**Background**

We supply machine builders who make small dumpers, sprayers, mowers and fire-fighting carriers. They want a bare rubber-track crawler undercarriage with its drive gearing, to which they add their own engine, deck and hand controls.

**Goals**

- Carry 1,000 kg, engine and deck included.
- Mean ground pressure under 35 kPa at full load.
- Three forward speeds and a reverse: the lowest no faster than 3 km/h, the highest at least 5 km/h.
- Steer each way. Climb a 20 degree slope fully loaded, and be held there by the buyer's latched hand levers.
- Tracks can be tightened and changed in the field with hand tools.

**Constraints**

- The engine drives through V-belts of section B, with the buyer's jockey as main clutch: 54 N m at 1,200 rpm at our input.
- Controls are mechanical. The hand levers give up to 1,800 N at each steering connection (200 N at the hand, 9 to 1).
- At most 2,200 mm long, 1,400 mm wide and 500 mm high, without the buyer's equipment.
- At least 100 mm of ground clearance between the tracks.
- At most 550 kg bare.
- Outdoor work in mud and water, from -25 to 55 °C.
- The deck needs firm bolting points.
- 200 units a year.

The maker is a general machinery works. It has welding, sawing, bending, plate cutting, turning, milling, gear cutting, grinding and painting. Foundries, forges, heat treaters, platers, moulders, spring makers and stockists of bearings and drive parts are within reach.

## Design

**What 1,500 kg asks of the tracks**

I allow 500 kg for the undercarriage, so the loaded machine weighs 1,500 kg, or 14.7 kN. On 20 degrees it pulls back with 14.7 × sin 20 = 5.0 kN. The hardest pull on one track comes when it grips with half the weight at a friction of about 1: 7.4 kN.

The wheels give 1,075 mm of ground contact. A 180 mm track would press with 14.7 kN / (2 × 1,075 × 180) = 38 kPa, which is too much. A 230 mm track gives 30 kPa. I buy a 230 x 48 ring of 88 links. With 21 sprocket teeth it moves 1,008 mm a turn, an effective radius of 160 mm, so the hardest pull is 1.18 kN m at a sprocket.

Six wheels fixed to each beam would be simpler, but one wheel on a stone would lift its whole side. I pair them on rockers, three bogies a side, so the pivot rises only about half as far as the wheel. Each wheel carries about 1.2 kN. Stops end the swing at 10 degrees. Sprocket and idler axes stand 247 mm up, so both ends of the track ramp upward.

The crossmembers lie within 50 mm of the bogie pivots, lengthwise, so deck load passes down with little bending in the side beams. The beams are 60 x 80 x 4 mm S355 tube, about 9 kg each; solid bar of that size would weigh 44 kg. The crossmembers are 50 x 50 x 6 mm. If the whole payload stood on the middle of one, 9.81 kN × 1,000 / 4 gives 2.45 kN m and about 190 MPa, against a yield of 355.

**Getting one belt drive to two tracks**

Two hydraulic motors would steer well, but they need a pump, tank, cooler and hoses on the buyer's deck. A differential with brakes loses drive on both tracks when one slips. I choose one gearbox with a dog clutch and a brake for each track: driving straight, both tracks are locked together.

On top of the frame, the 244 mm case would reach 292 + 244 = 536 mm, over the height limit. I put it between the sprockets, where its half shafts drive them directly. The price is clearance: the drain plug's pad is the lowest point, at 113 mm.

First gear is 49/16 × 57/15 × 73/27 = 31.5, second 17.6, third 12.0. At 1,200 rpm that gives 2.3, 4.1 and 6.1 km/h, and 2.3 in reverse. First gives 54 × 31.5 = 1.70 kN m over both sprockets, or 10.6 kN of pull before losses. The slope and a rolling resistance of a tenth of the weight need 6.5 kN.

Sliding gears do for a machine that stops to shift. Their entering teeth are pointed, and a loose disc between the two rails lets only one leave neutral. All gears are hobbed from 16MnCr5 and case-hardened. The final pair sees the highest tooth load when one track takes the full grip: 1,180 / 2.70 = 436 N m, 12.9 kN on the 33.75 mm pitch radius, or a nominal 150 MPa over 34.5 mm of face and module 2.5, before the tooth's form is counted. The full root and flank stresses have still to be worked out.

The steering shaft works hardest in reverse, where its three mesh forces point nearly the same way: 9.4 + 2 × 9.9 = 29 kN, so 14.6 kN on each 6208 bearing when both tracks pull alike, and 15.7 kN on one when its track takes the full grip, against a static rating of about 19 kN. Bending is 14.6 × 138 - 9.9 × 40 = 1.62 kN m, or 181 MPa in 45 mm. It reverses with every turn, under a pressed-on gear, so the fatigue strength at that fit must be worked out before release.

**Steering with 1,800 N**

Holding the slope takes 5.03 kN / 2 × 160.4 mm = 404 N m at each sprocket, but only 149 N m at the steering pinion, 2.70 times faster. So the brake sits there, in the gearbox oil. One lever does both jobs: it draws the pinion out of its dogs, which overlap by 5.4 mm, and after 7 mm meets the first brake plate.

The lever is 150 mm long and its fingers 67 mm: 1,800 × 150 / 67 = 4.03 kN, less 0.59 kN for the clutch spring. The remaining 3.44 kN on 13 faces of 44.5 mm mean radius gives 199 N m at a friction of 0.1, a third in hand. A 125 mm lever would give 160 N m. That is only 7 percent in hand, too little to park a loaded machine on. The price of the longer one is a fifth more travel at the hand levers.

The lever shafts and fingers are quenched and tempered 42CrMo4, with a yield of about 750 MPa. The shaft's 20 mm square takes 1,800 N × 150 mm = 270 N m, or about 180 MPa in torsion. Each of the two fingers takes 2.02 kN, 36 mm from its elbow of 15 x 12 mm: 73 N m, or about 160 MPa.

**Axles, saddles and the nose bolt**

Forward drive loads a sprocket with 7.4 kN of pull and about 4 kN of preset tension. The outer axle bearing takes 11.4 × 390 / 339 = 13.1 kN, and 1.9 kN more because the final gear pushes the shaft's inner end rearward. The ductile-iron axle housing carries this to brackets on the rear crossmember: 15 kN × 94 mm gives about 65 MPa. The saddles are closed at the front and top, so the track pulls the housing into them and the U-bolts draw it up. Their nuts get only 25 N m, because more would dent the housings.

The half shaft is 42CrMo4. Its 33.5 mm necks see 160 MPa in torsion at 1.18 kN m. Ground pilots centre the sprocket and final gear, so the splines carry little but torque. One bolt at the gearbox's nose takes the drive reaction: 1.70 kN m / 296 mm = 5.7 kN.

The U-bolt legs rise through two deck pads and leave 26 mm of M12 thread above the nuts, four studs a pad. They and the crossmembers carry the deck.

Plain tubes further forward would leave the buyer to clamp his deck on. So the front and middle crossmembers each have two lugs of 70 x 130 x 10 mm welded on top, 25 mm inside the tracks. Each lug has one hole for M12 in front of the tube and one behind it. If the whole payload hung on one hole, 28 mm from the flat of the tube, 9.81 kN would bend the lug with 275 N m, or 235 MPa.

**Keeping the tracks tight**

Each idler sits on a tube that slides in the open end of its beam, with 226 mm engaged when a new track is tight. An M20 screw moves it 80 mm. I place the screw 35 mm above the beam so that a 30 mm open spanner fits. In reverse the pull passes round the idler, 2 × 7.4 = 14.7 kN, and the preset tension adds about 4 kN; 83 mm below the screw, they bend the slider with 1.55 kN m, or 83 MPa. There is no recoil spring, so a stone jammed in the track loads the screw directly. That stays open: screw, block and slider must be proved by calculation for this load, or a recoil spring added.

Two rollers a side carry the top run. The guide horns pass only 2 mm above their housings, and mud or a worn roller path can close that gap. The rollers must change: larger ones on lower axles would widen it without raising the run.

**Making and building 200 a year**

Frame plates are laser-cut, tubes sawn, and everything is welded in a jig. The pivot tubes are bored through after welding, so that both bushes line up. Wheels, idler discs, drums, pulley, case, cover and the axle and brake housings are sand-cast and machined; 200 machines do not repay metal dies. Pins and axles are turned from bar. Bearings, seals, bushes, friction discs, standard screws and tracks are bought.

The gearbox's left half lies on the bench and takes its shafts one at a time, and the left brake from outside. The top gears follow, the right half closes the case, and then the right brake goes on from outside. The pulley has three B grooves, so each belt transmits 54 N m / 86.5 mm / 3 = 208 N. It stands outboard to clear the brake housing, by 2.5 mm. The gearbox then slides into its saddles from behind. The sprockets follow, and the tracks go on last, with the idlers drawn back. There are no cables or hoses; the buyer connects two steering rods and a shift linkage.

**Check against the brief**

- Payload 1,000 kg: met as a static load on the crossmembers. Shocks, and the share that the overhung rear pads may carry, are to be tested; for that share, the brackets, their welds and the twist of the rear crossmember need a sum first.
- Ground pressure: met, 30 kPa.
- Speeds: met, 2.3 to 6.1 km/h and a reverse.
- Steering: met by layout; effort and turning on soft ground to be tested.
- Climbing 20 degrees: met on torque; grip to be tested.
- Holding on 20 degrees: to be tested at full load. The sum gives 199 N m against 149, but it rests on a friction of 0.1 in gear oil, and the buyer's levers must latch.
- Belt input and 1,800 N controls: met.
- Length: met, 1,977 mm, and about 2,006 with a fully stretched track. Width: met, 1,230 mm. Height: met, 439 mm over the top rollers.
- Clearance: met, 113 mm.
- Mass: met by estimate, 460 to 500 kg; to be weighed.
- Track service with hand tools: adjustment met; changing a track to be tested.
- Mud, water and -25 to 55 °C: lip seals and O-rings close the rolling bearings and gearbox, while the bogie pivots rely on grease; the top rollers must change, to leave room for mud under the guide horns; cold starting and sealing to be tested.
- Deck points: met, with eight studs at the rear and eight bolt holes in the four lugs further forward. The lugs lie 80 mm lower than the rear pads, and 97 mm lower than the tops of the nuts there, on which the deck rests. The buyer's deck frame must make up the 97 mm.
- 200 a year: the processes suit it.

design.py (build123d, millimetres) builds the pieces and their assembly, and ends with product, the parts list, where each made piece names the folder of its shop programs. Its other words: bodies: what moves as one, the first standing still; joins: how the copies of a body hold; joints: a tree, each at 0 in the pose drawn; stops: copies that meet at the end of a range; couples: gears, screws, belts and cables; followers: pushed along until they touch; springs: their two ends; order: each copy with the way it comes from, and how far; show: about six seconds of the product at work; carries: the load of its use; yearly: how many are made in a year; spec: the ratings, loads, sizes and flows of such a product; tools: tool points with their payload; tolerances: datums, sizes and fits that matter, by piece. Part 1 of 4:

FILE: design.py
"""Rubber-track crawler undercarriage with a central three-speed clutch-and-brake gearbox.

x runs across the machine, y from the idlers to the drive end, z up. Round pieces are drawn about their own z.
In a profile (radius, z) or outline, a corner's third number is a chamfer or, if negative, a radius.
"""

import math

from build123d import *


def polar(r, angle, about=(0, 0)):
    return (about[0] + r * math.cos(math.radians(angle)), about[1] + r * math.sin(math.radians(angle)))


def slope(angle):
    return math.tan(math.radians(angle))


# ---- Running gear ----
GAUGE = 1000
TRACK_X = GAUGE / 2
END_Z, END_R = 247, 140  # idler and sprocket axes; the radius on which the track lies
IDLER_Y, SPROCKET_Y = -816, 785
BOGIE_Y, BOGIE_ARM, BOGIE_SWING = (-420, 10, 440), 107.5, 10
ROLLER_Y = (-195, 250)
RIM_IN, RIM_OUT = 42, 85  # every wheel has two rims, which straddle the guide horns
DRAFT, STOCK = 1.5, 3  # of sand castings

# Track 230 x 48 x 88; heights count from its roller path
TRACK_W, LINKS, LINK_PITCH = 230, 88, 48
CORD_H, CARCASS_H, LUG_H = 20.5, 28, 20
EDGE_H, EDGE_W, EDGE_ANGLE = 18, 30, 33  # the carcass thins toward its edges
LUG_IN, LUG_SLANT, LUG_FOOT, LUG_TOP, LUG_SHOULDER = 13, 20, 58, 32, 25
SIPES, SIPE_W, SIPE_H, SIPE_PITCH = 5, 3, 2.5, 12
WINDOW_W, WINDOW_L = 25, 24
HORN_H, HORN_OUT, HORN_L = 21, 40, 22
TRACK_H = CARCASS_H + LUG_H

# Frame
BEAM_W, BEAM_H, BEAM_WALL, TUBE_CORNER = 60, 80, 4, 8
BEAM_Z, BEAM_FRONT, BEAM_REAR, CAP_T = 255, -562, 600, 5
BEAM_TOP = BEAM_Z + BEAM_H / 2
CROSS, CROSS_WALL, CROSS_Z, CROSS_Y, VENT_D = 50, 6, 267, (-385, 0, 490), 4
CROSS_TOP, CROSS_BACK = CROSS_Z + CROSS / 2, CROSS_Y[2] + CROSS / 2
VENT_AT = (GAUGE - BEAM_W) / 2 - 50  # near one end, away from the greatest bending
PLATE, THIN_PLATE, THICK_PLATE = 10, 8, 20
BRACKET_X, SADDLE_R = (290, 350), 35
BRACKET_CHIN = 40  # how far a bracket reaches under the crossmember
PAD_X, PAD_W, PAD_L, PAD_RISE = 307.5, 105, 146, 125
DECK_LUG_W, DECK_LUG_L, DECK_LUG_HOLE = 70, 130, 45  # the holes lie so far before and behind the crossmember's middle
U_BOLT_X, U_BOLT_D, U_BOLT_LEG, U_BOLT_THREAD = (271, 325), 12, 178, 50
U_BOLT_R = SADDLE_R + U_BOLT_D / 2
GUSSET_Z, GUSSET_SHORT, GUSSET_LONG = 276, 78, 168
M10_CLEAR, M12_CLEAR = 11, 13.5

# Bearings (bore, outside, width) and lip seals (shaft, housing, width)
B6004, B6205, B6206, B6208 = (20, 42, 12), (25, 52, 15), (30, 62, 16), (40, 80, 18)
WHEEL_SEAL, ROLLER_SEAL, IDLER_SEAL, AXLE_SEAL, INPUT_SEAL = (25, 52, 7), (30, 42, 7), (40, 62, 7), (50, 80, 8), (25, 40, 7)
PRESS = 0.01  # a shaft is so much larger than the bearing that is pressed onto it
END_FLOAT = 0.3  # between each outer ring and its shoulder, where the axle clamps both inner rings
END_TAP, END_TAP_DEPTH, END_DRILL_DEPTH = 12, 24, 29  # the M12 hole in the end of an axle or shaft
WASHER_T, LEVER_WASHER_T, LEAD_IN = 5, 4, 0.8  # DIN 6340 washers; the chamfer at the mouth of a seat

# Bogies
WHEEL_R, WHEEL_OUT, WHEEL_HUB_R, WHEEL_HUB, WHEEL_WEB = 90, 78, 35, 63, (46, 53)
WHEEL_Z = TRACK_H + WHEEL_R
WHEEL_BEARING_AT, WHEEL_SEAL_AT, WHEEL_BORE = 36, 55.5, B6205[1] - 0.02
WHEEL_CLIP_AT = WHEEL_BEARING_AT + B6205[2]
WHEEL_GROOVE = (55, 2.15)  # DIN 472, 52 x 2
ROCKER_AT, SPIGOT_D, SPIGOT_L, ROCKER_HOLE = 84, 17.85, 9, 18
ROCKER_EYE_R, ROCKER_CROWN_R, ROCKER_HORN_AT, ROCKER_HORN_R = 28, 20, 34, 8
PIVOT_Z, PIVOT_TUBE_D, PIVOT_TUBE_END, PIVOT_D = 192, 45, 82, 25
PIVOT_RISE, PIN_D = PIVOT_Z - WHEEL_Z, PIVOT_D - 0.06
BUSH_OD, BUSH_L, BUSH_FLANGE_D, BUSH_FLANGE_T = 28, 20, 35, 1.5
NIPPLE_AT, NIPPLE_FLAT = 52, 21.5
PIVOT_LUG_W, PIVOT_LUG_UP, STOP_W, STOP_T, STOP_RISE = 70, 46, 80, 12, PIVOT_TUBE_D / 2
ROCKER_HORN = (ROCKER_HORN_AT, (STOP_RISE - ROCKER_HORN_R) / polar(1, BOGIE_SWING)[0] - ROCKER_HORN_AT * slope(BOGIE_SWING))

# Top rollers
ROLLER_R, ROLLER_OUT, ROLLER_WEB, ROLLER_HOUSING_D, ROLLER_HOUSING_END = 48, 72, 58, 50, 48
ROLLER_Z = END_Z + END_R - ROLLER_R + 4  # they lift the top run a little
ROLLER_BEARING_AT, ROLLER_SEAL_AT, ROLLER_RECESS, ROLLER_GAP = 28, 40.5, 50, 1.5  # each disc overlaps the housing's end and shields its seal

# Idlers and tensioners
IDLER_HOUSING_D, IDLER_HOUSING_END, IDLER_BEARING_AT, IDLER_SEAL_AT = 80, 74, 48, 66.5
IDLER_HUB = (76, 102)
SLIDER_W, SLIDER_H, SLIDER_WALL, SLIDER_FROM, SLIDER_TO = 50, 70, 5, 22, 480  # lengths count from the idler's axis
TENSION_TRAVEL, SCREW_D, SCREW_PITCH, SCREW_AF = 80, 20, 2.5, 30
SCREW_Z = BEAM_TOP + 35  # room for the head of an open spanner
SCREW_HEX, SCREW_L, SCREW_PILOT_D = 16, 205, 16  # the screw keeps 29 in hand for a track that has stretched
BLOCK_Y, BLOCK_L, BLOCK_W, BLOCK_H, BLOCK_OUT, PUSH_LUG_W = -470, 50, 120, 50, 26, 40
PUSH_LUG_Y = BEAM_FRONT - TENSION_TRAVEL  # its rear face, which meets the beam's end

# Sprockets; z counts outward from the middle of the track
SPROCKET_TEETH, SPROCKET_T, SPROCKET_TIP_R, SPROCKET_TURN = 21, 22, 157, 90
SPROCKET_HUB_R, SPROCKET_HUB = 35, (-42, -28, 24)
DRUM_FLANGE, DRUM_BOLT_R, DRUM_BOLTS = 19, 62, 6

# ---- Gearbox: x and y count from the sprockets' axis, rearward and up, z from the joint between the case's halves ----
# Gears as (module, teeth, shift)
FIRST_PINION, FIRST_GEAR = (2, 16, 0.35), (2, 49, -0.35)
SECOND_PINION, SECOND_GEAR = (2, 24, 0), (2, 41, 0)
THIRD_PINION, THIRD_GEAR = (2, 30, 0), (2, 35, 0)
REVERSE_PINION, REVERSE_GEAR = FIRST_PINION, (2, 24, 0)
LAY_PINION, CENTRE_GEAR = (2.5, 15, 0.3), (2.5, 57, -0.3)
STEER_PINION, FINAL_GEAR = (2.5, 27, 0.45), (2.5, 73, -0.45)
AXLE_SPLINE = (1.25, 29, 0.2)
BACKLASH, SPLINE_PLAY = 0.12, 0.15
POINT_DEEP, POINT_LIFT, POINT_LEAN, POINT_D, POINT_TIP_D = 2.4, 0.3, 50, 10, 1  # the 90 degree cutter that points the entering ends of the teeth


def centres(a, b):
    return a[0] * ((a[1] + b[1]) / 2 + a[2] + b[2])


def tip_r(gear):
    return gear[0] * (gear[1] / 2 + gear[2] + 1)


def root_r(gear):
    return tip_r(gear) - 2.25 * gear[0]


def spline_bore(spline):
    return 2 * tip_r(spline) - 4 * spline[0]


def way_to(a, b):
    return math.degrees(math.atan2(b[1] - a[1], b[0] - a[0]))


STEER_WAY, LAY_WAY, INPUT_WAY = 203, 164, 51  # the way from each shaft to the next
OUTPUT = (0, 0)
STEER = polar(centres(STEER_PINION, FINAL_GEAR), STEER_WAY)
LAY = polar(centres(LAY_PINION, CENTRE_GEAR), LAY_WAY, STEER)
CHANGE_SPAN, REVERSE_SPAN, REVERSE_GAP = centres(FIRST_PINION, FIRST_GEAR), centres(REVERSE_GEAR, FIRST_GEAR), centres(REVERSE_GEAR, REVERSE_PINION)
INPUT = polar(CHANGE_SPAN, INPUT_WAY, LAY)
REVERSE_WAY = INPUT_WAY + math.degrees(math.acos((CHANGE_SPAN**2 + REVERSE_SPAN**2 - REVERSE_GAP**2) / (2 * CHANGE_SPAN * REVERSE_SPAN)))
REVERSE = polar(REVERSE_SPAN, REVERSE_WAY, LAY)
FORK_L, RAIL_WAYS = (82, 101), (119, 103.5)  # here and below, such a pair is for first and reverse, and for second and third
RAILS = [polar(length, way, LAY) for length, way in zip(FORK_L, RAIL_WAYS)]

# Change gears; each ..._AT is the left face of its teeth
FACE, TOP_FACE, GEAR_GAP, LAY_PINION_END = 17, 13, 1.5, 17
SHIFT = (FACE + GEAR_GAP, TOP_FACE + GEAR_GAP)  # travel from neutral
SECOND_AT, THIRD_AT = LAY_PINION_END + 0.5, 76.5
FIRST_AT = -SECOND_AT - FACE
REVERSE_AT, REVERSE_END = FIRST_AT - 3 * SHIFT[0], FIRST_AT - 2 * SHIFT[0] + FACE  # the idler spans its pinion and the first gear's outer place
LAY_SPLINE_R, LAY_SPLINE_PLAY = 19.5, 0.2  # the lay pinion's teeth run on to the bearings, topped, and centre the sliding gears on their tops
FORK_T, FORK_HEAD, FORK_PIN_D, GROOVE_W, GROOVE_R, COLLAR_R, HUB_L = 8, 24, 4, 8.4, 25, 31, 37
FORK_AT = (FIRST_AT - SHIFT[0] - GROOVE_W / 2, SECOND_AT + SHIFT[1] + TOP_FACE + GROOVE_W / 2)  # the forks' middles in neutral
CASE_BEARING_AT, NECK_D, NECK_CORNER = 94, 27, 2
CASE_BEARING_END, LAY_BEARING_END = CASE_BEARING_AT + B6205[2], CASE_BEARING_AT + B6206[2]
HK2216, NEEDLE_D, NEEDLES, CUP_WALL = (22, 28, 16), 2, 29, 1  # the idler's drawn cup needle bearings
CUP_SEAT = HK2216[1] - 0.02  # N6
REVERSE_FLANGE_R, REVERSE_SEAT_D, REVERSE_PIN_FROM, REVERSE_OIL_D = 17, 18, -113, 2.5
REVERSE_RING, REVERSE_CLIP = (22, 32, 2), (21, 1.3)  # support ring DIN 988 S; groove for DIN 471, 22 x 1.2
RAIL_D, RAIL_FROM, RAIL_EYE, RAIL_RING_AT, RAIL_CLIP, RAIL_FLOOR = 12, -170, -161, -101, (11.5, 1.1), 118.5
RAIL_FLAT, RAIL_FLAT_OPEN = 1, 2  # a flat lets oil and air out of each rail's blind bore: its depth, and how much of it stays outside
DETENT_AT, DETENT_BALL, NOTCH, NOTCH_DEEP, DETENT_SPRING_L, DETENT_PLUG_L = 77.5, 8, 2.5, 1.3, 13.5, 10
INTERLOCK_R, INTERLOCK_BORE, SHOULDER_D, SHOULDER_L = 10.1, 9.6, 8, 10  # on a shoulder screw ISO 7379, 8 x 10
PULLEY_R, PULLEY_AT, PULLEY_W = 90, 156, 63
V_PITCH, V_TOP, V_DEEP, V_ANGLE, V_EDGE = 19, 16.1, 15, 34, 0.5  # ISO 4183, section B, datum diameter up to 190
PULLEY_MID, PULLEY_END = PULLEY_AT + PULLEY_W / 2, PULLEY_AT + PULLEY_W
KEY_W, KEY_H, KEY_SINK, KEYWAY_TO = 8, 7, 4, 15.8  # DIN 6885, for a 25 mm shaft
KEYS = (((SECOND_AT + THIRD_AT + TOP_FACE) / 2, 32), (PULLEY_MID, 50))  # middle and length
INPUT_END = PULLEY_END + 0.2  # the washer seats on the shaft, so that the bolt doesn't load the circlip

# Steering clutches and wet multi-disc brakes
STEER_D, CENTRE_END, DOG_H, DOG_R, DOG_ANGLE, DOGS = 45, 16, 5.7, 31.5, 45, 3
DOG_PLAY = 0.3  # over the dogs' tops: the spring holds the pinion against the fingers, and so the lever on its stop
STEER_JOURNAL, STEER_SEAT = STEER_D - 0.05, STEER_D + 0.05
CENTRE_DOG_END, PINION_DOG_AT = CENTRE_END + DOG_H, CENTRE_END + DOG_PLAY
PINION_AT, PINION_END, PINION_BUSH, PINION_BUSH_AT = PINION_DOG_AT + DOG_H, 58, (STEER_D, 50, 50), 25
RELEASE_BORE, RELEASE_D, RELEASE_CAGE, RELEASE_WASHER = 75, 99.5, 4, 5.75  # axial needle cage AXK 75100 and washer LS 75100, which are made 0.5 under size
LAND_R, LAND_AT, RACE_AT, THRUST_AT, THRUST_R = RELEASE_BORE / 2 - 0.05, 77, 85, 90, 49.5  # the pinion's flange: its raceway, and the face that closes the brake
RELEASE_AT = RACE_AT - RELEASE_CAGE - RELEASE_WASHER
CLUTCH_TRAVEL, PACK_PLAY = 7, 0.1  # to the brake's first plate; at each face of the released pack. There is room for 3.5 more: 1.2 to close the pack, and 2.3 for wear
BRAKE_DISCS, DISC_D, DISC_BORE, DISC_T, PLATE_T = 7, 98, 80, 1.8, 1.2  # a steel plate lies between each two friction discs; the first disc is bonded to the pinion's flange
PACK_AT, PACK_PITCH = THRUST_AT + DISC_T + CLUTCH_TRAVEL, PLATE_T + DISC_T + 2 * PACK_PLAY
PACK_END = PACK_AT + (BRAKE_DISCS - 1) * PACK_PITCH
CROWN_R, CROWN_END, CROWN_SLOTS, CROWN_SLOT_W, POCKET_R, POCKET_AT = 39, 118, 6, 10, 29.5, 80  # the slotted hub that drives the discs, and the spring's pocket in it
BRAKE_SPIGOT_R, BRAKE_R, BRAKE_BOSS_R, BRAKE_BEARING_AT, BRAKE_END, SPRING_SEAT_T = 50, 62, 47, 129, 153.5, 3
BRAKE_BOLT_R, BRAKE_BOLT_WAYS = 64, (72, 192, 312)
PLATE_LUG_AT, PLATE_LUG_D, PLATE_LUG_WAYS, PLATE_PLAY = 51, 10, (12, 132, 252), 0.2  # grooves in the case keep the plates from turning, and their ends keep the released pack together
CLUTCH_SPRING = dict(wire=5, outer=57, active_coils=3.5, free_length=83, fitted_length=BRAKE_BEARING_AT - SPRING_SEAT_T - POCKET_AT)
DETENT_SPRING = dict(wire=1.1, outer=7.6, active_coils=6.5, free_length=20, fitted_length=DETENT_SPRING_L)
FINGER_L, FINGER_T, FINGER_HUB_R, FINGER_TIP_R, FINGER_ELBOW, FINGER_GAP, FINGER_PLAY = 67, 12, 16.5, 8, 31, 76, 1.2
LEVER_Z, LEVER_D, LEVER_L, LEVER_T, LEVER_HUB_R, LEVER_END_R, LEVER_SQUARE, SQUARE_R, SQUARE_CORNER = 78, 25, 150, 12, 16.5, 12, 20, 12, 3.5
LEVER_X, LEVER_SPLAY = STEER[0] + FINGER_L, 12  # the levers lie beside the cover and point rearward, so that their rods pass well behind pulley and belts
FINGER_LEAN = RELEASE_AT - FINGER_TIP_R - LEVER_Z
FINGER_REACH = math.hypot(FINGER_L, FINGER_LEAN)
LEVER_SWING = math.degrees(math.asin((FINGER_LEAN + CLUTCH_TRAVEL) / FINGER_REACH) - math.asin(FINGER_LEAN / FINGER_REACH))
FINGER_TOP, FINGER_BOTTOM = STEER[1] + FINGER_GAP / 2 + FINGER_T, STEER[1] - FINGER_GAP / 2 - FINGER_T
LEVER_FOOT_D, LEVER_FOOT_L, STOP_PIN_D, STOP_PIN_OUT, SPACER_D, SPACER_WALL, FINGER_PIN_L = 20, 10, 8, 22, 30, 2.5, 32

# Half shafts and axle housings
FINAL_AT, FINAL_END, FINAL_HUB_R, INNER_BEARING_AT, AXLE_D = 22.5, 57, 27, 101, 50
OUTER_BEARING_END = TRACK_X + SPROCKET_HUB[0]
OUTER_BEARING_AT = OUTER_BEARING_END - B6208[2]
PILOT_D, PILOT_PLAY, PILOT_L = B6208[0], 0.04, 26  # final gear and sprocket each sit on a ground pilot, so that the splines and their necks carry little bending
AXLE_NECK_D, AXLE_NECK_L, AXLE_NECK_CORNER = 33.5, 15, 3
AXLE_END, END_PLATE_T = TRACK_X + SPROCKET_HUB[2] - 1, 8
HOUSING_FLANGE_R, HOUSING_BOLT_R, HOUSING_BOLTS, FLANGE_T, HOUSING_BORE_R, NECK_R, BELL_R, BELL_END = 61, 51, 6, 12, 27, 42, 46, 470

# Case and cover
CASE_IN, CASE_OUT, CASE_FACE, CASE_WALL, CASE_TOP, BOSS_AT = 99, 107, 122, 7, 110, 96.5
CASE_CORNER = (-239, 75)
CASE_ROOM = [(OUTPUT, 98), (CASE_CORNER, 20), (LAY, 56), (STEER, 77)]
LUG_R, LUG_HIGH, LUG_STANDS = 9, 18, 9
SCREW_LUGS = [(0, 42, 0), (0, -12, 0), (0, -58, 0), (0, -77, -50), (2, 240, 70), (2, 236, 0), (2, 188, 0)]  # a circle of CASE_ROOM, the way from its centre, and how far on along the tangent; none hangs below the sump
DOWEL_LUGS = [(0, 15, 0), (2, 212, 0)]
DOWEL_D, DOWEL_IN = 8, 12
EAR, EAR_R, EAR_HIGH, SHIM_T = (-286, 78), 16, 20, 2.5
RAIL_BOSS = {1: 70, -1: SHIFT[0] - FORK_AT[0] + FORK_T / 2}  # the left one is the first fork's stop
OIL_PLUGS, PLUG_D = [polar(72, 262, STEER), (66, -46)], 12  # drain and level
COVER_X, COVER_L, COVER_W, COVER_T, COVER_H, GASKET_T = -95, 290, 120, 7, 15, 0.5
DOME_L, DOME_W, DOME_FLANK, DOME_NOSE, RIB_W, RIB_H = 260, 82, 10, 28, 10, 6  # the cover's raised middle; a rib runs forward through its long slope
COVER_BOLTS = [(x, z) for x in (-135, -45, 45, 135) for z in (-52, 52)]
OPENING_L, OPENING_W, BREATHER_AT = 244, 80, (85, -15)


# ---- Sketch helpers ----
def chamfered(points):
    """The outline with its chamfers cut; radii stay marked."""
    out = []
    for before, p, after in zip(points[-1:] + points, points, points[1:] + points[:1]):
        if len(p) > 2 and p[2] > 0:
            out += [tuple(p[i] + (q[i] - p[i]) * p[2] / math.dist(p[:2], q[:2]) for i in (0, 1)) for q in (before, after)]
        else:
            out.append(p)
    return out


def outline(points, plane=Plane.XY):
    corners, runs = chamfered(points), []
    for before, p, after in zip(corners[-1:] + corners, corners, corners[1:] + corners[:1]):
        at = Vector(p[:2])
        if len(p) == 2:
            runs.append([at])
            continue
        a, b = ((Vector(q[:2]) - at).normalized() for q in (before, after))
        half, r = math.radians(a.get_angle(b) / 2), -p[2]
        runs.append([at + a * (r / math.tan(half)), at + (a + b).normalized() * (r / math.sin(half) - r), at + b * (r / math.tan(half))])
    edges = []
    for run, following in zip(runs, runs[1:] + runs[:1]):
        edges += [Edge.make_three_point_arc(*run)] if len(run) > 1 else []
        edges += [Edge.make_line(run[-1], following[0])] if (run[-1] - following[0]).length > 1e-6 else []
    face = Face(Wire(edges))
    return plane * (face if face.normal_at().Z > 0 else -face)


def half_section(profile):
    return outline(profile, Plane.XZ)


def both_ends(half):
    """A profile that is the same at both ends, from its upper half."""
    return half + [(p[0], -p[1], *p[2:]) for p in reversed(half)]


def groove(r, floor, z, width):
    return [(r, z), (floor, z), (floor, z + width), (r, z + width)]


def loop(circles, grow=0):
    """Straights and arcs of a band drawn anticlockwise round the circles [(centre, radius)]."""
    ways = [math.degrees(math.atan2(b[1] - a[1], b[0] - a[0]) - math.acos((r - s) / math.dist(a, b))) for (a, r), (b, s) in zip(circles, circles[1:] + circles[:1])]
    edges = []
    for k, ((a, r), (b, s)) in enumerate(zip(circles, circles[1:] + circles[:1])):
        arrive, leave = ways[k - 1], ways[k - 1] + (ways[k] - ways[k - 1]) % 360
        edges.append(Edge.make_three_point_arc(*(polar(r + grow, way, a) for way in (arrive, (arrive + leave) / 2, leave))))
        edges.append(Edge.make_line(polar(r + grow, leave, a), polar(s + grow, leave, b)))
    return edges


def hull(circles, grow=0, z=0):
    return Pos(0, 0, z) * Face(Wire(loop(circles, grow)))


def flank(gear, thin, steps, tip=1, root=1.25):
    """A 20 degree involute flank from root to tip, as (radius, half the tooth's angle)."""
    m, z, shift = gear
    pressure, pitch_r = math.radians(20), m * z / 2
    base, top, foot = pitch_r * math.cos(pressure), pitch_r + m * (shift + tip), pitch_r + m * (shift - root)
    involute = lambda a: math.tan(a) - a
    half = (math.pi * m / 2 + 2 * shift * m * math.tan(pressure) - thin) / (2 * pitch_r) + involute(pressure)
    start = max(base, foot)
    points = [(r, math.degrees(half - involute(math.acos(base / r)))) for r in (start + (top - start) * k / steps for k in range(steps + 1))]
    return ([(foot, points[0][1])] if foot < start else []) + points


def teeth(gear, z, turn=0):
    """A gear's outline at height z, with a tooth on x turned by turn; its blank trims the tips."""
    side, pitch, edges = flank(gear, BACKLASH, 4, tip=1.05), 360 / gear[1], []
    for way in (turn + pitch * k for k in range(gear[1])):
        up, down = ([polar(r, way + hand * half) for r, half in side] for hand in (-1, 1))
        for points in (up, down):
            edges.append(Edge.make_spline([Vector(*p) for p in points[-5:]]))
            if len(points) > 5:
                edges.append(Edge.make_line(*points[:2]))
        edges.append(Edge.make_three_point_arc(up[-1], polar(side[-1][0], way), down[-1]))
        edges.append(Edge.make_three_point_arc(down[0], polar(side[0][0], way + pitch / 2), polar(side[0][0], way + pitch - side[0][1])))
    face = Face(Wire(edges))
    return Pos(0, 0, z) * (face if face.normal_at().Z > 0 else -face)


def gaps(gear, z, turn=0):
    """What the hob takes out of a blank."""
    return Face(Wire.make_circle(tip_r(gear) + 2, Plane.XY.offset(z)), [teeth(gear, z, turn).outer_wire()])


def hob(gear, z0, z1, turn=0):
    with BuildPart(mode=Mode.PRIVATE) as cut:
        extrude(gaps(gear, z0, turn), z1 - z0, dir=(0, 0, 1))
    return cut.part


def point_places(gear, z, way, turn=0):
    """The apex and axis of the pointing cutter in each gap, at the end of the teeth that lies at z and faces that way."""
    return [Plane((*polar(root_r(gear) + POINT_LIFT, gap), z - way * POINT_DEEP), x_dir=(*polar(1, gap + 90), 0), z_dir=(*polar(1, gap), way * slope(POINT_LEAN)))
            for gap in (turn + 360 * (k + 0.5) / gear[1] for k in range(gear[1]))]


def pointing(gear, z, way, turn=0):
    """What that cutter takes off; it leaves a roof on each tooth, which turns the mating gear into line."""
    return [Solid.make_cone(POINT_TIP_D / 2, POINT_D / 2, (POINT_D - POINT_TIP_D) / 2, place.offset(POINT_TIP_D / 2)) for place in point_places(gear, z, way, turn)]


def neck(d, z0, z1, corner):
    """The section that a round tool takes out of a shaft."""
    return half_section([(d / 2, z0, -corner), (d, z0), (d, z1), (d / 2, z1, -corner)])


def spline_hole(spline, top_r=None):
    """The broach's outline for an involute spline, or for teeth that are topped at that radius."""
    side = flank(spline, -SPLINE_PLAY, 2, tip=1 + (top_r - tip_r(spline)) / spline[0] if top_r else 1.15, root=1.05)
    tooth = [(r, -half) for r, half in side] + [(side[-1][0], 0)] * bool(top_r) + side[::-1]
    return [polar(r, 360 * k / spline[1] + half) for k in range(spline[1]) for r, half in tooth]


def end_hole(z, way=1):
    """The tapped hole in a shaft's end at z, from the axis out to its mouth; way: where that end faces."""
    core = (END_TAP - 1.8) / 2
    return [(0, z - way * (END_DRILL_DEPTH + core * slope(20))), (core, z - way * END_DRILL_DEPTH), (core, z - way * END_TAP_DEPTH), (END_TAP / 2, z - way * END_TAP_DEPTH), (END_TAP / 2, z, 0.5)]


def end_thread(z, way=1):
    return {"male": False, "d": END_TAP, "pitch": 1.75, "from": [0, 0, z], "to": [0, 0, z - way * END_TAP_DEPTH]}


def meshing(turn, driver, way, follower):
    """How far the follower, which lies that way from the driver, is turned so that their teeth mesh."""
    return way + 180 - 180 / follower[1] - (turn - way) * driver[1] / follower[1]


# How far each shaft is turned, from +y toward +z
PINION_TURN = meshing(SPROCKET_TURN, FINAL_GEAR, STEER_WAY, STEER_PINION)
LAY_TURN = INPUT_WAY + 180  # a gap of each sliding gear faces a tooth of its pinion
CENTRE_TURN = PINION_TURN + DOG_ANGLE + 0.5  # its dogs are about to drive
CENTRE_TEETH_TURN = meshing(LAY_TURN, LAY_PINION, LAY_WAY + 180, CENTRE_GEAR) - CENTRE_TURN
REVERSE_TURN = meshing(LAY_TURN, FIRST_GEAR, REVERSE_WAY, REVERSE_GEAR)
REVERSE_PINION_TURN = meshing(REVERSE_TURN, REVERSE_GEAR, way_to(REVERSE, INPUT), REVERSE_PINION) - LAY_TURN


# ---- Track ----
TRACK_PATH = [((SPROCKET_Y, END_Z), END_R), *(((y, ROLLER_Z), ROLLER_R) for y in ROLLER_Y[::-1]), ((IDLER_Y, END_Z), END_R),
              ((BOGIE_Y[0] - BOGIE_ARM, WHEEL_Z), WHEEL_R), ((BOGIE_Y[-1] + BOGIE_ARM, WHEEL_Z), WHEEL_R)]


def link_places(count, shift):
    """Even places along the cords, from the sprocket's top: x along the track, z out from the roller path."""
    edges = loop(TRACK_PATH, CORD_H)
    edges, total, places = edges[1:] + edges[:1], sum(e.length for e in edges), []
    for k in range(count):
        run, n = (k * LINKS / count + shift) * total / LINKS % total, 0
        while run > edges[n].length:
            run, n = run - edges[n].length, n + 1
        along = edges[n].tangent_at(run / edges[n].length)
        out = Vector(along.Y, -along.X, 0)
        places.append(Plane(edges[n].position_at(run / edges[n].length) - out * CORD_H, x_dir=along, z_dir=out).location)
    return places


def track_lug(hand):
    """One slanted tread lug with its sipes."""
    foot, edge = CARCASS_H - 8, TRACK_W / 2
    section = [(-LUG_FOOT / 2, foot), (LUG_FOOT / 2, foot), (LUG_TOP / 2, TRACK_H), (-LUG_TOP / 2, TRACK_H)]
    side = [(LUG_IN + 1.5, foot), (edge - 0.5, foot), (edge - LUG_SHOULDER, TRACK_H), (LUG_IN + 6, TRACK_H)]
    with BuildPart() as lug:
        extrude(outline(section, Plane.XZ.offset(-hand * LUG_IN)), TRACK_W, dir=(-slope(LUG_SLANT), hand, 0))
        extrude(outline([(hand * y, z) for y, z in side], Plane.YZ), 2 * LUG_FOOT, both=True, mode=Mode.INTERSECT)
        with Locations(*[(-18, hand * (LUG_IN + 6 + SIPE_PITCH * (k + 1)), TRACK_H) for k in range(SIPES)]):
            Box(3 * LUG_FOOT, SIPE_W, 2 * SIPE_H, mode=Mode.SUBTRACT)
    return lug.part


def track_horn(hand):
    section = [(-HORN_L / 2, 2), (HORN_L / 2, 2), (HORN_L / 4, -HORN_H), (-HORN_L / 4, -HORN_H)]
    side = [(WINDOW_W / 2 + 0.5, 2), (HORN_OUT, 2), (HORN_OUT - 9, -HORN_H), (WINDOW_W / 2 + 5, -HORN_H)]
    with BuildPart() as horn:
        extrude(outline(section, Plane.XZ), RIM_IN, both=True)
        extrude(outline([(hand * y, z) for y, z in side], Plane.YZ), HORN_L, both=True, mode=Mode.INTERSECT)
    return horn.part


def make_track():
    """Sold as one vulcanised ring; a forged core bar lies under each pair of horns, and steel cords beside the windows."""
    lugs = [place * lug for hand, lug in ((1, track_lug(1)), (-1, track_lug(-1))) for place in link_places(LINKS // 2, 1 + hand / 2)]
    horns = [place * horn for horn in (track_horn(1), track_horn(-1)) for place in link_places(LINKS, 0.5)]
    windows = [place * Box(WINDOW_L, WINDOW_W, 2 * CARCASS_H + 4, mode=Mode.PRIVATE) for place in link_places(LINKS, 0)]
    edges = [hull(TRACK_PATH, EDGE_H, -TRACK_W / 2), -hull(TRACK_PATH, EDGE_H, TRACK_W / 2)]
    with BuildPart() as track:
        extrude(hull(TRACK_PATH, CARCASS_H), TRACK_W / 2, both=True)
        extrude(hull(TRACK_PATH), TRACK_W / 2, both=True, mode=Mode.SUBTRACT)
        extrude(edges, EDGE_W, taper=EDGE_ANGLE, mode=Mode.SUBTRACT)
        add(windows, mode=Mode.SUBTRACT)
        add(lugs + horns)
        extrude(hull(TRACK_PATH, TRACK_H - 0.01), TRACK_W, both=True, mode=Mode.INTERSECT)
    return track.part


# ---- Frame ----
def make_side_beam():
    with BuildPart() as beam:
        with BuildSketch():
            RectangleRounded(BEAM_W, BEAM_H, TUBE_CORNER)
            RectangleRounded(BEAM_W - 2 * BEAM_WALL, BEAM_H - 2 * BEAM_WALL, TUBE_CORNER - BEAM_WALL, mode=Mode.SUBTRACT)
        extrude(amount=BEAM_REAR - BEAM_FRONT)
    return beam.part


def make_crossmember():
    with BuildPart() as tube:
        with BuildSketch():
            RectangleRounded(CROSS, CROSS, TUBE_CORNER)
            RectangleRounded(CROSS - 2 * CROSS_WALL, CROSS - 2 * CROSS_WALL, TUBE_CORNER - CROSS_WALL, mode=Mode.SUBTRACT)
        extrude(amount=(GAUGE - BEAM_W) / 2, both=True)
        with Locations(Plane((0, -CROSS / 2, VENT_AT), z_dir=(0, -1, 0))):
            Hole(VENT_D / 2, 2 * CROSS_WALL)  # vent and drain
    return tube.part


def make_beam_cap():
    with BuildPart() as cap:
        with BuildSketch():
            RectangleRounded(BEAM_W - BEAM_WALL, BEAM_H - BEAM_WALL, TUBE_CORNER - BEAM_WALL / 2)
        extrude(amount=CAP_T)
    return cap.part


def make_pivot_lug():
    with BuildPart() as lug:
        with BuildSketch():
            Circle(PIVOT_LUG_W / 2)
            Rectangle(PIVOT_LUG_W, PIVOT_LUG_UP, align=(Align.CENTER, Align.MIN))
            Circle(PIVOT_TUBE_D / 2 + 0.15, mode=Mode.SUBTRACT)
        extrude(amount=THIN_PLATE)
    return lug.part


PIVOT_TUBE = both_ends([(PIVOT_TUBE_D / 2, PIVOT_TUBE_END, 1), (BUSH_OD / 2, PIVOT_TUBE_END, 0.8)])  # bored through after welding, so that both bushes sit in line


def make_pivot_tube():
    with BuildPart() as tube:
        revolve(half_section(PIVOT_TUBE), Axis.Z)
        with Locations(Plane((0, -PIVOT_TUBE_D / 2, NIPPLE_AT), z_dir=(0, -1, 0))):
            CounterBoreHole(3, 6, PIVOT_TUBE_D / 2 - NIPPLE_FLAT, PIVOT_TUBE_D / 2)  # M6 grease nipple
    return tube.part


def make_rocker_stop():
    """Lies on the pivot tube, and is welded all round to the lug and, with an 8 mm throat, along both sides of the tube to its end."""
    reach = ROCKER_AT + PLATE + 2 - BEAM_W / 2 - THIN_PLATE
    with BuildPart() as stop:
        extrude(outline([(0, -STOP_W / 2), (reach, -STOP_W / 2, -3), (reach, STOP_W / 2, -3), (0, STOP_W / 2)]), STOP_T)
    return stop.part


def make_roller_post():
    foot, shoulder = BEAM_TOP - ROLLER_Z, -12
    with BuildPart() as post:
        with BuildSketch():
            add(outline([(-48, foot), (48, foot), (48, foot + 6), (32, shoulder), (-32, shoulder), (-48, foot + 6)]))
            Circle(ROLLER_HOUSING_D / 2, mode=Mode.SUBTRACT)
        extrude(amount=THICK_PLATE)
    return post.part


ROLLER_HOUSING = both_ends([(ROLLER_HOUSING_D / 2, ROLLER_HOUSING_END, 0.5), (B6004[1] / 2, ROLLER_HOUSING_END, 0.5), (B6004[1] / 2, ROLLER_BEARING_AT - END_FLOAT), (18, ROLLER_BEARING_AT - END_FLOAT)])


def make_roller_housing():
    with BuildPart() as housing:
        revolve(half_section(ROLLER_HOUSING), Axis.Z)
    return housing.part


def make_screw_block():
    """Takes the thrust of the tension screw."""
    with BuildPart() as block:
        with BuildSketch():
            Rectangle(BLOCK_W, BLOCK_H, align=(Align.CENTER, Align.MIN))
            with Locations((BLOCK_W / 2 - BLOCK_OUT, SCREW_Z - BEAM_TOP)):
                Circle(SCREW_PILOT_D / 2 + 0.5, mode=Mode.SUBTRACT)
        extrude(amount=BLOCK_L)
    return block.part


def make_axle_bracket():
    """Reaches from the rear crossmember to the axle housing, which lies in a saddle open to the rear."""
    root, side = CROSS_BACK - SPROCKET_Y, PAD_L / 2 - 6
    low, high, chin = CROSS_Z - END_Z - CROSS / 2, CROSS_TOP - END_Z - 3, root - CROSS + 8
    with BuildPart() as bracket:
        with BuildSketch():
            add(outline([(root, low), (chin, low), (chin, low - 15, -6), (root - 10, low - BRACKET_CHIN, -20), (-70, -34), (-SADDLE_R, -34, -6), (-SADDLE_R, SADDLE_R, -SADDLE_R), (24, SADDLE_R, -20), (side, 75, -20),
                         (side, PAD_RISE), (-side, PAD_RISE), (-side, 68, -25), (root, high)]))
        extrude(amount=PLATE)
    return bracket.part


def make_deck_pad():
    with BuildPart() as pad:
        with BuildSketch():
            RectangleRounded(PAD_W, PAD_L, 3)
            with Locations(*[(x - PAD_X, way * U_BOLT_R) for x in U_BOLT_X for way in (-1, 1)]):
                Circle(M12_CLEAR / 2, mode=Mode.SUBTRACT)
        extrude(amount=PLATE)
    return pad.part


def make_deck_lug():
    """Lies across the top of a crossmember; the deck's bolts pass on both sides of the tube."""
    with BuildPart() as lug:
        with BuildSketch():
            RectangleRounded(DECK_LUG_W, DECK_LUG_L, 3)
            with Locations((0, -DECK_LUG_HOLE), (0, DECK_LUG_HOLE)):
                Circle(M12_CLEAR / 2, mode=Mode.SUBTRACT)
        extrude(amount=PLATE)
    return lug.part


GUSSET_W = TRACK_X - BEAM_W / 2 - BRACKET_X[1] - PLATE / 2


def make_gusset():
    with BuildPart() as gusset:
        extrude(outline([(0, 0, 10), (GUSSET_W, 0, 10), (GUSSET_W, GUSSET_SHORT), (0, GUSSET_LONG)]), THIN_PLATE)
    return gusset.part


def make_nose_cheek():
    foot, front, back = CROSS_TOP - END_Z - EAR[1], CROSS_BACK - CROSS + 5 - SPROCKET_Y - EAR[0], CROSS_BACK - 3 - SPROCKET_Y - EAR[0]
    with BuildPart() as cheek:
        with BuildSketch():
            add(outline([(front, foot), (back, foot), (EAR_R, -12, -10), (EAR_R, 19, -12), (front + 14, 19, -12)]))
            Circle(M12_CLEAR / 2, mode=Mode.SUBTRACT)
        extrude(amount=THIN_PLATE)
    return cheek.part


def make_u_bolt():
    with BuildPart() as bolt:
        with BuildLine() as path:
            Line((-U_BOLT_R, U_BOLT_LEG), (-U_BOLT_R, 0))
            ThreePointArc((-U_BOLT_R, 0), (0, -U_BOLT_R), (U_BOLT_R, 0))
            Line((U_BOLT_R, 0), (U_BOLT_R, U_BOLT_LEG))
        with BuildSketch(Plane((-U_BOLT_R, U_BOLT_LEG, 0), z_dir=(0, -1, 0))):
            Circle(U_BOLT_D / 2)
        sweep(path=path.line)
    return bolt.part


# ---- Bogies ----
def make_rocker():
    """Its two horns meet the stop at the ends of the swing."""
    eyes = [(way * BOGIE_ARM, -PIVOT_RISE) for way in (-1, 1)]
    right, left = (((way * ROCKER_HORN[0], ROCKER_HORN[1]), ROCKER_HORN_R) for way in (1, -1))
    with BuildPart() as rocker:
        with BuildSketch():
            add(hull([(eye, ROCKER_EYE_R) for eye in eyes] + [right, ((0, 0), ROCKER_CROWN_R), left]))
            with Locations((0, -PIVOT_RISE - 130)):
                Circle(128, mode=Mode.SUBTRACT)
            with Locations((0, 0), *eyes):
                Circle(ROCKER_HOLE / 2, mode=Mode.SUBTRACT)
        extrude(amount=PLATE)
    return rocker.part


SPIGOT = end_hole(ROCKER_AT + SPIGOT_L) + [(SPIGOT_D / 2, ROCKER_AT + SPIGOT_L, 0.8), (SPIGOT_D / 2, ROCKER_AT)]
PIVOT_PIN = both_ends(SPIGOT + [(PIN_D / 2, ROCKER_AT, 0.5)])
WHEEL_AXLE = both_ends(SPIGOT + [(B6205[0] / 2, ROCKER_AT, 0.5), (B6205[0] / 2, WHEEL_BEARING_AT), (15, WHEEL_BEARING_AT, 0.3)])


def make_pivot_pin():
    with BuildPart() as pin:
        revolve(half_section(PIVOT_PIN), Axis.Z)
    return pin.part


def make_wheel_axle():
    with BuildPart() as axle:
        revolve(half_section(WHEEL_AXLE), Axis.Z)
    return axle.part


ROAD_WHEEL = both_ends([
    (WHEEL_BORE / 2, WHEEL_CLIP_AT), (WHEEL_GROOVE[0] / 2, WHEEL_CLIP_AT), (WHEEL_GROOVE[0] / 2, WHEEL_CLIP_AT + WHEEL_GROOVE[1]), (WHEEL_BORE / 2, WHEEL_CLIP_AT + WHEEL_GROOVE[1]),
    (WHEEL_BORE / 2, WHEEL_HUB, 0.8), (WHEEL_HUB_R, WHEEL_HUB), (WHEEL_HUB_R + 1, WHEEL_WEB[1], -4), (WHEEL_R - 9, WHEEL_WEB[1], -5), (WHEEL_R - 7, WHEEL_OUT),
    (WHEEL_R, WHEEL_OUT, 1.5), (WHEEL_R, RIM_IN, 1.5), (WHEEL_R - 10, RIM_IN), (WHEEL_R - 18, WHEEL_WEB[0]), (WHEEL_HUB_R - 1, WHEEL_WEB[0], -6)])


def make_road_wheel():
    with BuildPart() as wheel:
        revolve(half_section(ROAD_WHEEL), Axis.Z)
    return wheel.part


# ---- Top rollers ----
ROLLER_AXLE = both_ends(end_hole(ROLLER_WEB - 1) + [(B6004[0] / 2, ROLLER_WEB - 1, 0.8), (B6004[0] / 2, ROLLER_BEARING_AT), (12.5, ROLLER_BEARING_AT, 0.3)])
ROLLER_DISC = [(B6004[0] / 2, ROLLER_RECESS, 0.5), (ROLLER_HOUSING_D / 2 + ROLLER_GAP, ROLLER_RECESS), (ROLLER_HOUSING_D / 2 + ROLLER_GAP, RIM_IN, 0.5), (ROLLER_R, RIM_IN, 1.5), (ROLLER_R, ROLLER_OUT, 1.5),
               (ROLLER_R - 6, ROLLER_OUT, 1), (ROLLER_R - 6, ROLLER_WEB), (B6004[0] / 2, ROLLER_WEB, 0.5)]
ROLLER_SLEEVE_AT = ROLLER_BEARING_AT + B6004[2]
ROLLER_SLEEVE = [(B6004[0] / 2, ROLLER_SLEEVE_AT, 0.4), (ROLLER_SEAL[0] / 2, ROLLER_SLEEVE_AT, 1.5), (ROLLER_SEAL[0] / 2, ROLLER_RECESS, 1), (B6004[0] / 2, ROLLER_RECESS, 0.4)]


def make_roller_axle():
    with BuildPart() as axle:
        revolve(half_section(ROLLER_AXLE), Axis.Z)
    return axle.part


def make_roller_sleeve():
    with BuildPart() as sleeve:
        revolve(half_section(ROLLER_SLEEVE), Axis.Z)
    return sleeve.part


def make_roller_disc():
    with BuildPart() as disc:
        revolve(half_section(ROLLER_DISC), Axis.Z)
    return disc.part


# ---- Idlers and tensioners ----
IDLER_HOUSING = both_ends([(IDLER_HOUSING_D / 2, IDLER_HOUSING_END, 1), (B6206[1] / 2, IDLER_HOUSING_END, 0.5), (B6206[1] / 2, IDLER_BEARING_AT - END_FLOAT), (27, IDLER_BEARING_AT - END_FLOAT)])
IDLER_AXLE = both_ends(end_hole(IDLER_HUB[1] - 1) + [(B6206[0] / 2, IDLER_HUB[1] - 1, 1), (B6206[0] / 2, IDLER_BEARING_AT), (17.5, IDLER_BEARING_AT, 0.3)])
SLEEVE_AT = IDLER_BEARING_AT + B6206[2]
SEAL_SLEEVE = [(B6206[0] / 2, SLEEVE_AT, 0.4), (IDLER_SEAL[0] / 2, SLEEVE_AT, 1), (IDLER_SEAL[0] / 2, IDLER_HUB[0], 1), (B6206[0] / 2, IDLER_HUB[0], 0.4)]
IDLER_DISC = [(B6206[0] / 2, IDLER_HUB[0], 0.8), (26, IDLER_HUB[0]), (28, 78), (END_R - 10, 78, -5), (END_R - 8, RIM_IN), (END_R, RIM_IN, 1.5), (END_R, RIM_OUT, 1.5),
              (90, RIM_OUT, -3), (87, RIM_OUT + 3, -2), (82, RIM_OUT + 3, -2), (79, RIM_OUT, -3), (29, RIM_OUT, -4), (28, IDLER_HUB[1]), (B6206[0] / 2, IDLER_HUB[1], 0.8)]
SCREW_CLIP_AT = -BLOCK_L - 0.3
TENSION_SCREW = [(0, SCREW_HEX + SCREW_L), (SCREW_D / 2, SCREW_HEX + SCREW_L, 1.8), (SCREW_D / 2, SCREW_HEX + 6), (8.2, SCREW_HEX + 6), (8.2, SCREW_HEX), (18, SCREW_HEX, 3), (18, 0, 3),
                 (SCREW_PILOT_D / 2, 0), (SCREW_PILOT_D / 2, SCREW_CLIP_AT), (7.6, SCREW_CLIP_AT), (7.6, SCREW_CLIP_AT - 1.3), (SCREW_PILOT_D / 2, SCREW_CLIP_AT - 1.3), (SCREW_PILOT_D / 2, -BLOCK_L - 6, 0.8), (0, -BLOCK_L - 6)]


def make_slider():
    with BuildPart() as slider:
        with BuildSketch(Plane.XY.offset(SLIDER_FROM)):
            RectangleRounded(SLIDER_W, SLIDER_H, TUBE_CORNER)
            RectangleRounded(SLIDER_W - 2 * SLIDER_WALL, SLIDER_H - 2 * SLIDER_WALL, TUBE_CORNER - SLIDER_WALL, mode=Mode.SUBTRACT)
        extrude(amount=SLIDER_TO - SLIDER_FROM)
        with Locations((0, END_Z - BEAM_Z, 0)):
            Cylinder(IDLER_HOUSING_D / 2, 2 * SLIDER_W, rotation=(0, 90, 0), mode=Mode.SUBTRACT)
    return slider.part


def make_push_lug():
    foot = BEAM_Z + SLIDER_H / 2 - SCREW_Z
    with BuildPart() as lug:
        with BuildSketch():
            add(outline([(-PUSH_LUG_W / 2, foot), (PUSH_LUG_W / 2, foot), (PUSH_LUG_W / 2, 20, -12), (-PUSH_LUG_W / 2, 20, -12)]))
            Circle(SCREW_D / 2, mode=Mode.SUBTRACT)
        extrude(amount=THICK_PLATE)
    return lug.part


def make_tension_screw():
    with BuildPart() as screw:
        revolve(half_section(TENSION_SCREW), Axis.Z)
        with BuildSketch():
            RegularPolygon(SCREW_AF / 2, 6, major_radius=False)
        extrude(amount=2 * SCREW_L, both=True, mode=Mode.INTERSECT)
    return screw.part


def make_idler_housing():
    with BuildPart() as housing:
        revolve(half_section(IDLER_HOUSING), Axis.Z)
    return housing.part


def make_idler_axle():
    with BuildPart() as axle:
        revolve(half_section(IDLER_AXLE), Axis.Z)
    return axle.part


def make_seal_sleeve():
    with BuildPart() as sleeve:
        revolve(half_section(SEAL_SLEEVE), Axis.Z)
    return sleeve.part


def make_idler_disc():
    with BuildPart() as disc:
        revolve(half_section(IDLER_DISC), Axis.Z)
    return disc.part


# ---- Sprockets and axles ----
AXLE_BORE_R, SPROCKET_PILOT_END = spline_bore(AXLE_SPLINE) / 2, SPROCKET_HUB[0] + PILOT_L + 10
SPROCKET_CORE = [(PILOT_D / 2, SPROCKET_HUB[0], 0.5), (AXLE_SEAL[0] / 2, SPROCKET_HUB[0], 1), (AXLE_SEAL[0] / 2, SPROCKET_HUB[1]), (SPROCKET_HUB_R - 0.05, SPROCKET_HUB[1], 1),
                 (SPROCKET_HUB_R - 0.05, SPROCKET_HUB[2], 1), (AXLE_BORE_R, SPROCKET_HUB[2], 0.5), (AXLE_BORE_R, SPROCKET_PILOT_END + 3), (PILOT_D / 2, SPROCKET_PILOT_END)]
SPROCKET_DRUM = [(SPROCKET_HUB_R, SPROCKET_T / 2, 1), (88, SPROCKET_T / 2), (108, RIM_IN, -5), (END_R, RIM_IN, 1.5), (END_R, RIM_OUT, 1.5), (END_R - 7, RIM_OUT),
                 (END_R - 9, RIM_IN + 7, -5), (104, RIM_IN + 7, -6), (84, DRUM_FLANGE, -5), (SPROCKET_HUB_R, DRUM_FLANGE, 0.5)]


def sprocket_rim(z=0):
    """Each tooth stands in a window of the track, and a core bar lies in each gap."""
    pitch, points = 360 / SPROCKET_TEETH, []
    for way in (pitch * k for k in range(SPROCKET_TEETH)):
        points += [(*polar(END_R - 0.3, way - 3.9), -6), (*polar(SPROCKET_TIP_R, way - 2), -3), (*polar(SPROCKET_TIP_R, way + 2), -3), (*polar(END_R - 0.3, way + 3.9), -6)]
    return outline(points, Plane.XY.offset(z))


def make_sprocket():
    with BuildPart() as sprocket:
        extrude(sprocket_rim(), SPROCKET_T / 2, both=True)
        Hole(SPROCKET_HUB_R - 1)
        revolve(half_section(SPROCKET_CORE), Axis.Z)
        extrude(outline(spline_hole(AXLE_SPLINE)), 2 * SPROCKET_T, both=True, mode=Mode.SUBTRACT)
        with PolarLocations(DRUM_BOLT_R, DRUM_BOLTS):
            Hole(M10_CLEAR / 2)
    return sprocket.part


def make_sprocket_drum():
    with BuildPart() as drum:
        revolve(half_section(SPROCKET_DRUM), Axis.Z)
        with PolarLocations(DRUM_BOLT_R, DRUM_BOLTS):
            Hole(M10_CLEAR / 2)
    return drum.part


INNER_BEARING_END, AXLE_JOURNAL, PILOT_R = INNER_BEARING_AT + B6208[2], (B6208[0] + PRESS) / 2, (PILOT_D - PILOT_PLAY) / 2
PILOT_ENDS = (INNER_BEARING_AT - PILOT_L, OUTER_BEARING_END + PILOT_L)
AXLE_NECKS = [(PILOT_ENDS[0] - AXLE_NECK_L, PILOT_ENDS[0]), (PILOT_ENDS[1], PILOT_ENDS[1] + AXLE_NECK_L)]
AXLE_SPLINES = [(FINAL_AT + 1, AXLE_NECKS[0][0] + AXLE_NECK_CORNER), (AXLE_NECKS[1][1] - AXLE_NECK_CORNER, AXLE_END)]
HALF_SHAFT = end_hole(FINAL_AT + 1, -1) + [
    (tip_r(AXLE_SPLINE), FINAL_AT + 1, 1), (tip_r(AXLE_SPLINE), PILOT_ENDS[0]), (PILOT_R, PILOT_ENDS[0] + 1), (PILOT_R, INNER_BEARING_AT - 1), (AXLE_JOURNAL, INNER_BEARING_AT),
    (AXLE_JOURNAL, INNER_BEARING_END), (AXLE_D / 2, INNER_BEARING_END, 0.3), (AXLE_D / 2, OUTER_BEARING_AT, 0.3), (AXLE_JOURNAL, OUTER_BEARING_AT), (AXLE_JOURNAL, OUTER_BEARING_END),
    (PILOT_R, OUTER_BEARING_END + 1), (PILOT_R, PILOT_ENDS[1] - 1), (tip_r(AXLE_SPLINE), PILOT_ENDS[1]), (tip_r(AXLE_SPLINE), AXLE_END, 1)] + end_hole(AXLE_END)[::-1]

END_PLATE = [(M12_CLEAR / 2, 0), (25, 0), (25, END_PLATE_T), (M12_CLEAR / 2, END_PLATE_T)]
AXLE_HOUSING = [(36, INNER_BEARING_END, 0.5), (B6208[1] / 2 - 0.03, INNER_BEARING_END, 0.5), (B6208[1] / 2 - 0.03, CASE_FACE), (HOUSING_FLANGE_R, CASE_FACE), (HOUSING_FLANGE_R, CASE_FACE + FLANGE_T),
                (NECK_R, CASE_FACE + FLANGE_T), (NECK_R, CASE_FACE + FLANGE_T + 7, -10), (SADDLE_R, 175, -40), (SADDLE_R, 405, -20), (BELL_R, 428, -10), (BELL_R, BELL_END), (B6208[1] / 2, BELL_END, 0.5), (B6208[1] / 2, OUTER_BEARING_AT - 1),
                (36, OUTER_BEARING_AT - 1), (36, 430), (HOUSING_BORE_R, 410), (HOUSING_BORE_R, 165), (32, CASE_FACE + 4), (36, CASE_FACE)]


def make_half_shaft():
    with BuildPart() as shaft:
        revolve(half_section(HALF_SHAFT), Axis.Z)
        revolve([neck(AXLE_NECK_D, *span, AXLE_NECK_CORNER) for span in AXLE_NECKS], Axis.Z, mode=Mode.SUBTRACT)
        add([hob(AXLE_SPLINE, *span) for span in AXLE_SPLINES], mode=Mode.SUBTRACT)
    return shaft.part


def make_end_plate():
    with BuildPart() as plate:
        revolve(half_section(END_PLATE), Axis.Z)
    return plate.part


def make_axle_housing():
    with BuildPart() as housing:
        revolve(half_section(AXLE_HOUSING), Axis.Z)
        with Locations((0, 0, CASE_FACE)), PolarLocations(HOUSING_BOLT_R, HOUSING_BOLTS):
            Hole(M10_CLEAR / 2, FLANGE_T + 1)
    return housing.part


# ---- Gears and shafts ----
SEAT, JOURNAL, LAY_JOURNAL = B6205[0] / 2, (B6205[0] + PRESS) / 2, (B6206[0] + PRESS) / 2
PULLEY_GROOVE = (23.9, 1.3)  # DIN 471, 25 x 1.2
INPUT_NECKS = [(REVERSE_AT + FACE, FIRST_AT), (FIRST_AT + FACE, FIRST_AT + FACE + 4 * NECK_CORNER)]
REVERSE_TEETH, FIRST_TEETH = (-CASE_BEARING_AT, REVERSE_AT + FACE + NECK_CORNER), (FIRST_AT - NECK_CORNER, FIRST_AT + FACE + NECK_CORNER)
INPUT_SHAFT = [(0, 0.5 - CASE_BEARING_END), (JOURNAL, 0.5 - CASE_BEARING_END, 1), (JOURNAL, -CASE_BEARING_AT), (16, -CASE_BEARING_AT, 0.3), (16, REVERSE_AT), (tip_r(REVERSE_PINION), REVERSE_AT, 0.5),
               (tip_r(FIRST_PINION), FIRST_TEETH[1] + 1), (NECK_D / 2, FIRST_TEETH[1] + 1), (NECK_D / 2, SECOND_AT), (JOURNAL, SECOND_AT),
               (JOURNAL, PULLEY_AT - PULLEY_GROOVE[1]), (PULLEY_GROOVE[0] / 2, PULLEY_AT - PULLEY_GROOVE[1]), (PULLEY_GROOVE[0] / 2, PULLEY_AT), (JOURNAL, PULLEY_AT), (JOURNAL, INPUT_END, 1)] + end_hole(INPUT_END)[::-1]
CLUSTER_BORE = (B6205[0] + 0.03) / 2  # the cluster slides over the seal's track and the bearing's seat onto its key
INPUT_CLUSTER = [(CLUSTER_BORE, SECOND_AT, 0.4), (tip_r(SECOND_PINION), SECOND_AT, 0.5), (tip_r(SECOND_PINION), SECOND_AT + TOP_FACE, 0.5), (20, SECOND_AT + TOP_FACE), (20, THIRD_AT),
                 (tip_r(THIRD_PINION), THIRD_AT, 0.5), (tip_r(THIRD_PINION), THIRD_AT + TOP_FACE, 0.5), (20, THIRD_AT + TOP_FACE), (20, CASE_BEARING_AT, 1), (CLUSTER_BORE, CASE_BEARING_AT, 0.5)]
LAY_TOP_R, LAY_BORE = LAY_SPLINE_R - LAY_SPLINE_PLAY / 2, 17.5  # the sliding gears' bores clear the fillets at the roots
LAYSHAFT = both_ends([(0, LAY_BEARING_END - 0.5), (LAY_JOURNAL, LAY_BEARING_END - 0.5, 1), (LAY_JOURNAL, CASE_BEARING_AT), (LAY_TOP_R, CASE_BEARING_AT, 0.8), (LAY_TOP_R, LAY_PINION_END), (tip_r(LAY_PINION), LAY_PINION_END, 0.5)])
FIRST_HUB_AT = FIRST_AT + FACE - HUB_L
FIRST_SLIDER = [(LAY_BORE, FIRST_HUB_AT, 0.5), (GROOVE_R, FIRST_HUB_AT, 0.5), (GROOVE_R, FIRST_AT - GROOVE_W - 4), (COLLAR_R, FIRST_AT - GROOVE_W - 4, 0.5), (COLLAR_R, FIRST_AT - GROOVE_W), (GROOVE_R, FIRST_AT - GROOVE_W), (GROOVE_R, FIRST_AT),
                (tip_r(FIRST_GEAR), FIRST_AT, 0.5), (tip_r(FIRST_GEAR), FIRST_AT + FACE, 0.5), (LAY_BORE, FIRST_AT + FACE, 0.5)]
TOP_TEETH = (SECOND_AT + SHIFT[1], THIRD_AT - SHIFT[1])
TOP_SLIDER = [(LAY_BORE, TOP_TEETH[0], 0.5), (tip_r(SECOND_GEAR), TOP_TEETH[0], 0.5), (tip_r(SECOND_GEAR), TOP_TEETH[0] + TOP_FACE, 0.5), (GROOVE_R, TOP_TEETH[0] + TOP_FACE),
              (GROOVE_R, FORK_AT[1] + GROOVE_W / 2), (COLLAR_R, FORK_AT[1] + GROOVE_W / 2), (COLLAR_R, TOP_TEETH[1]),
              (tip_r(THIRD_GEAR), TOP_TEETH[1], 0.5), (tip_r(THIRD_GEAR), TOP_TEETH[1] + TOP_FACE, 0.5), (LAY_BORE, TOP_TEETH[1] + TOP_FACE, 0.5)]
# The ends that slide into mesh, as (gear, z, the way they face)
INPUT_POINTS, REVERSE_POINTS = [(FIRST_PINION, FIRST_AT, -1)], [(REVERSE_GEAR, REVERSE_END, 1)]
CLUSTER_POINTS = [(SECOND_PINION, SECOND_AT + TOP_FACE, 1), (THIRD_PINION, THIRD_AT, -1)]
FIRST_POINTS = [(FIRST_GEAR, FIRST_AT, -1), (FIRST_GEAR, FIRST_AT + FACE, 1)]
TOP_POINTS = [(SECOND_GEAR, TOP_TEETH[0], -1), (THIRD_GEAR, TOP_TEETH[1] + TOP_FACE, 1)]
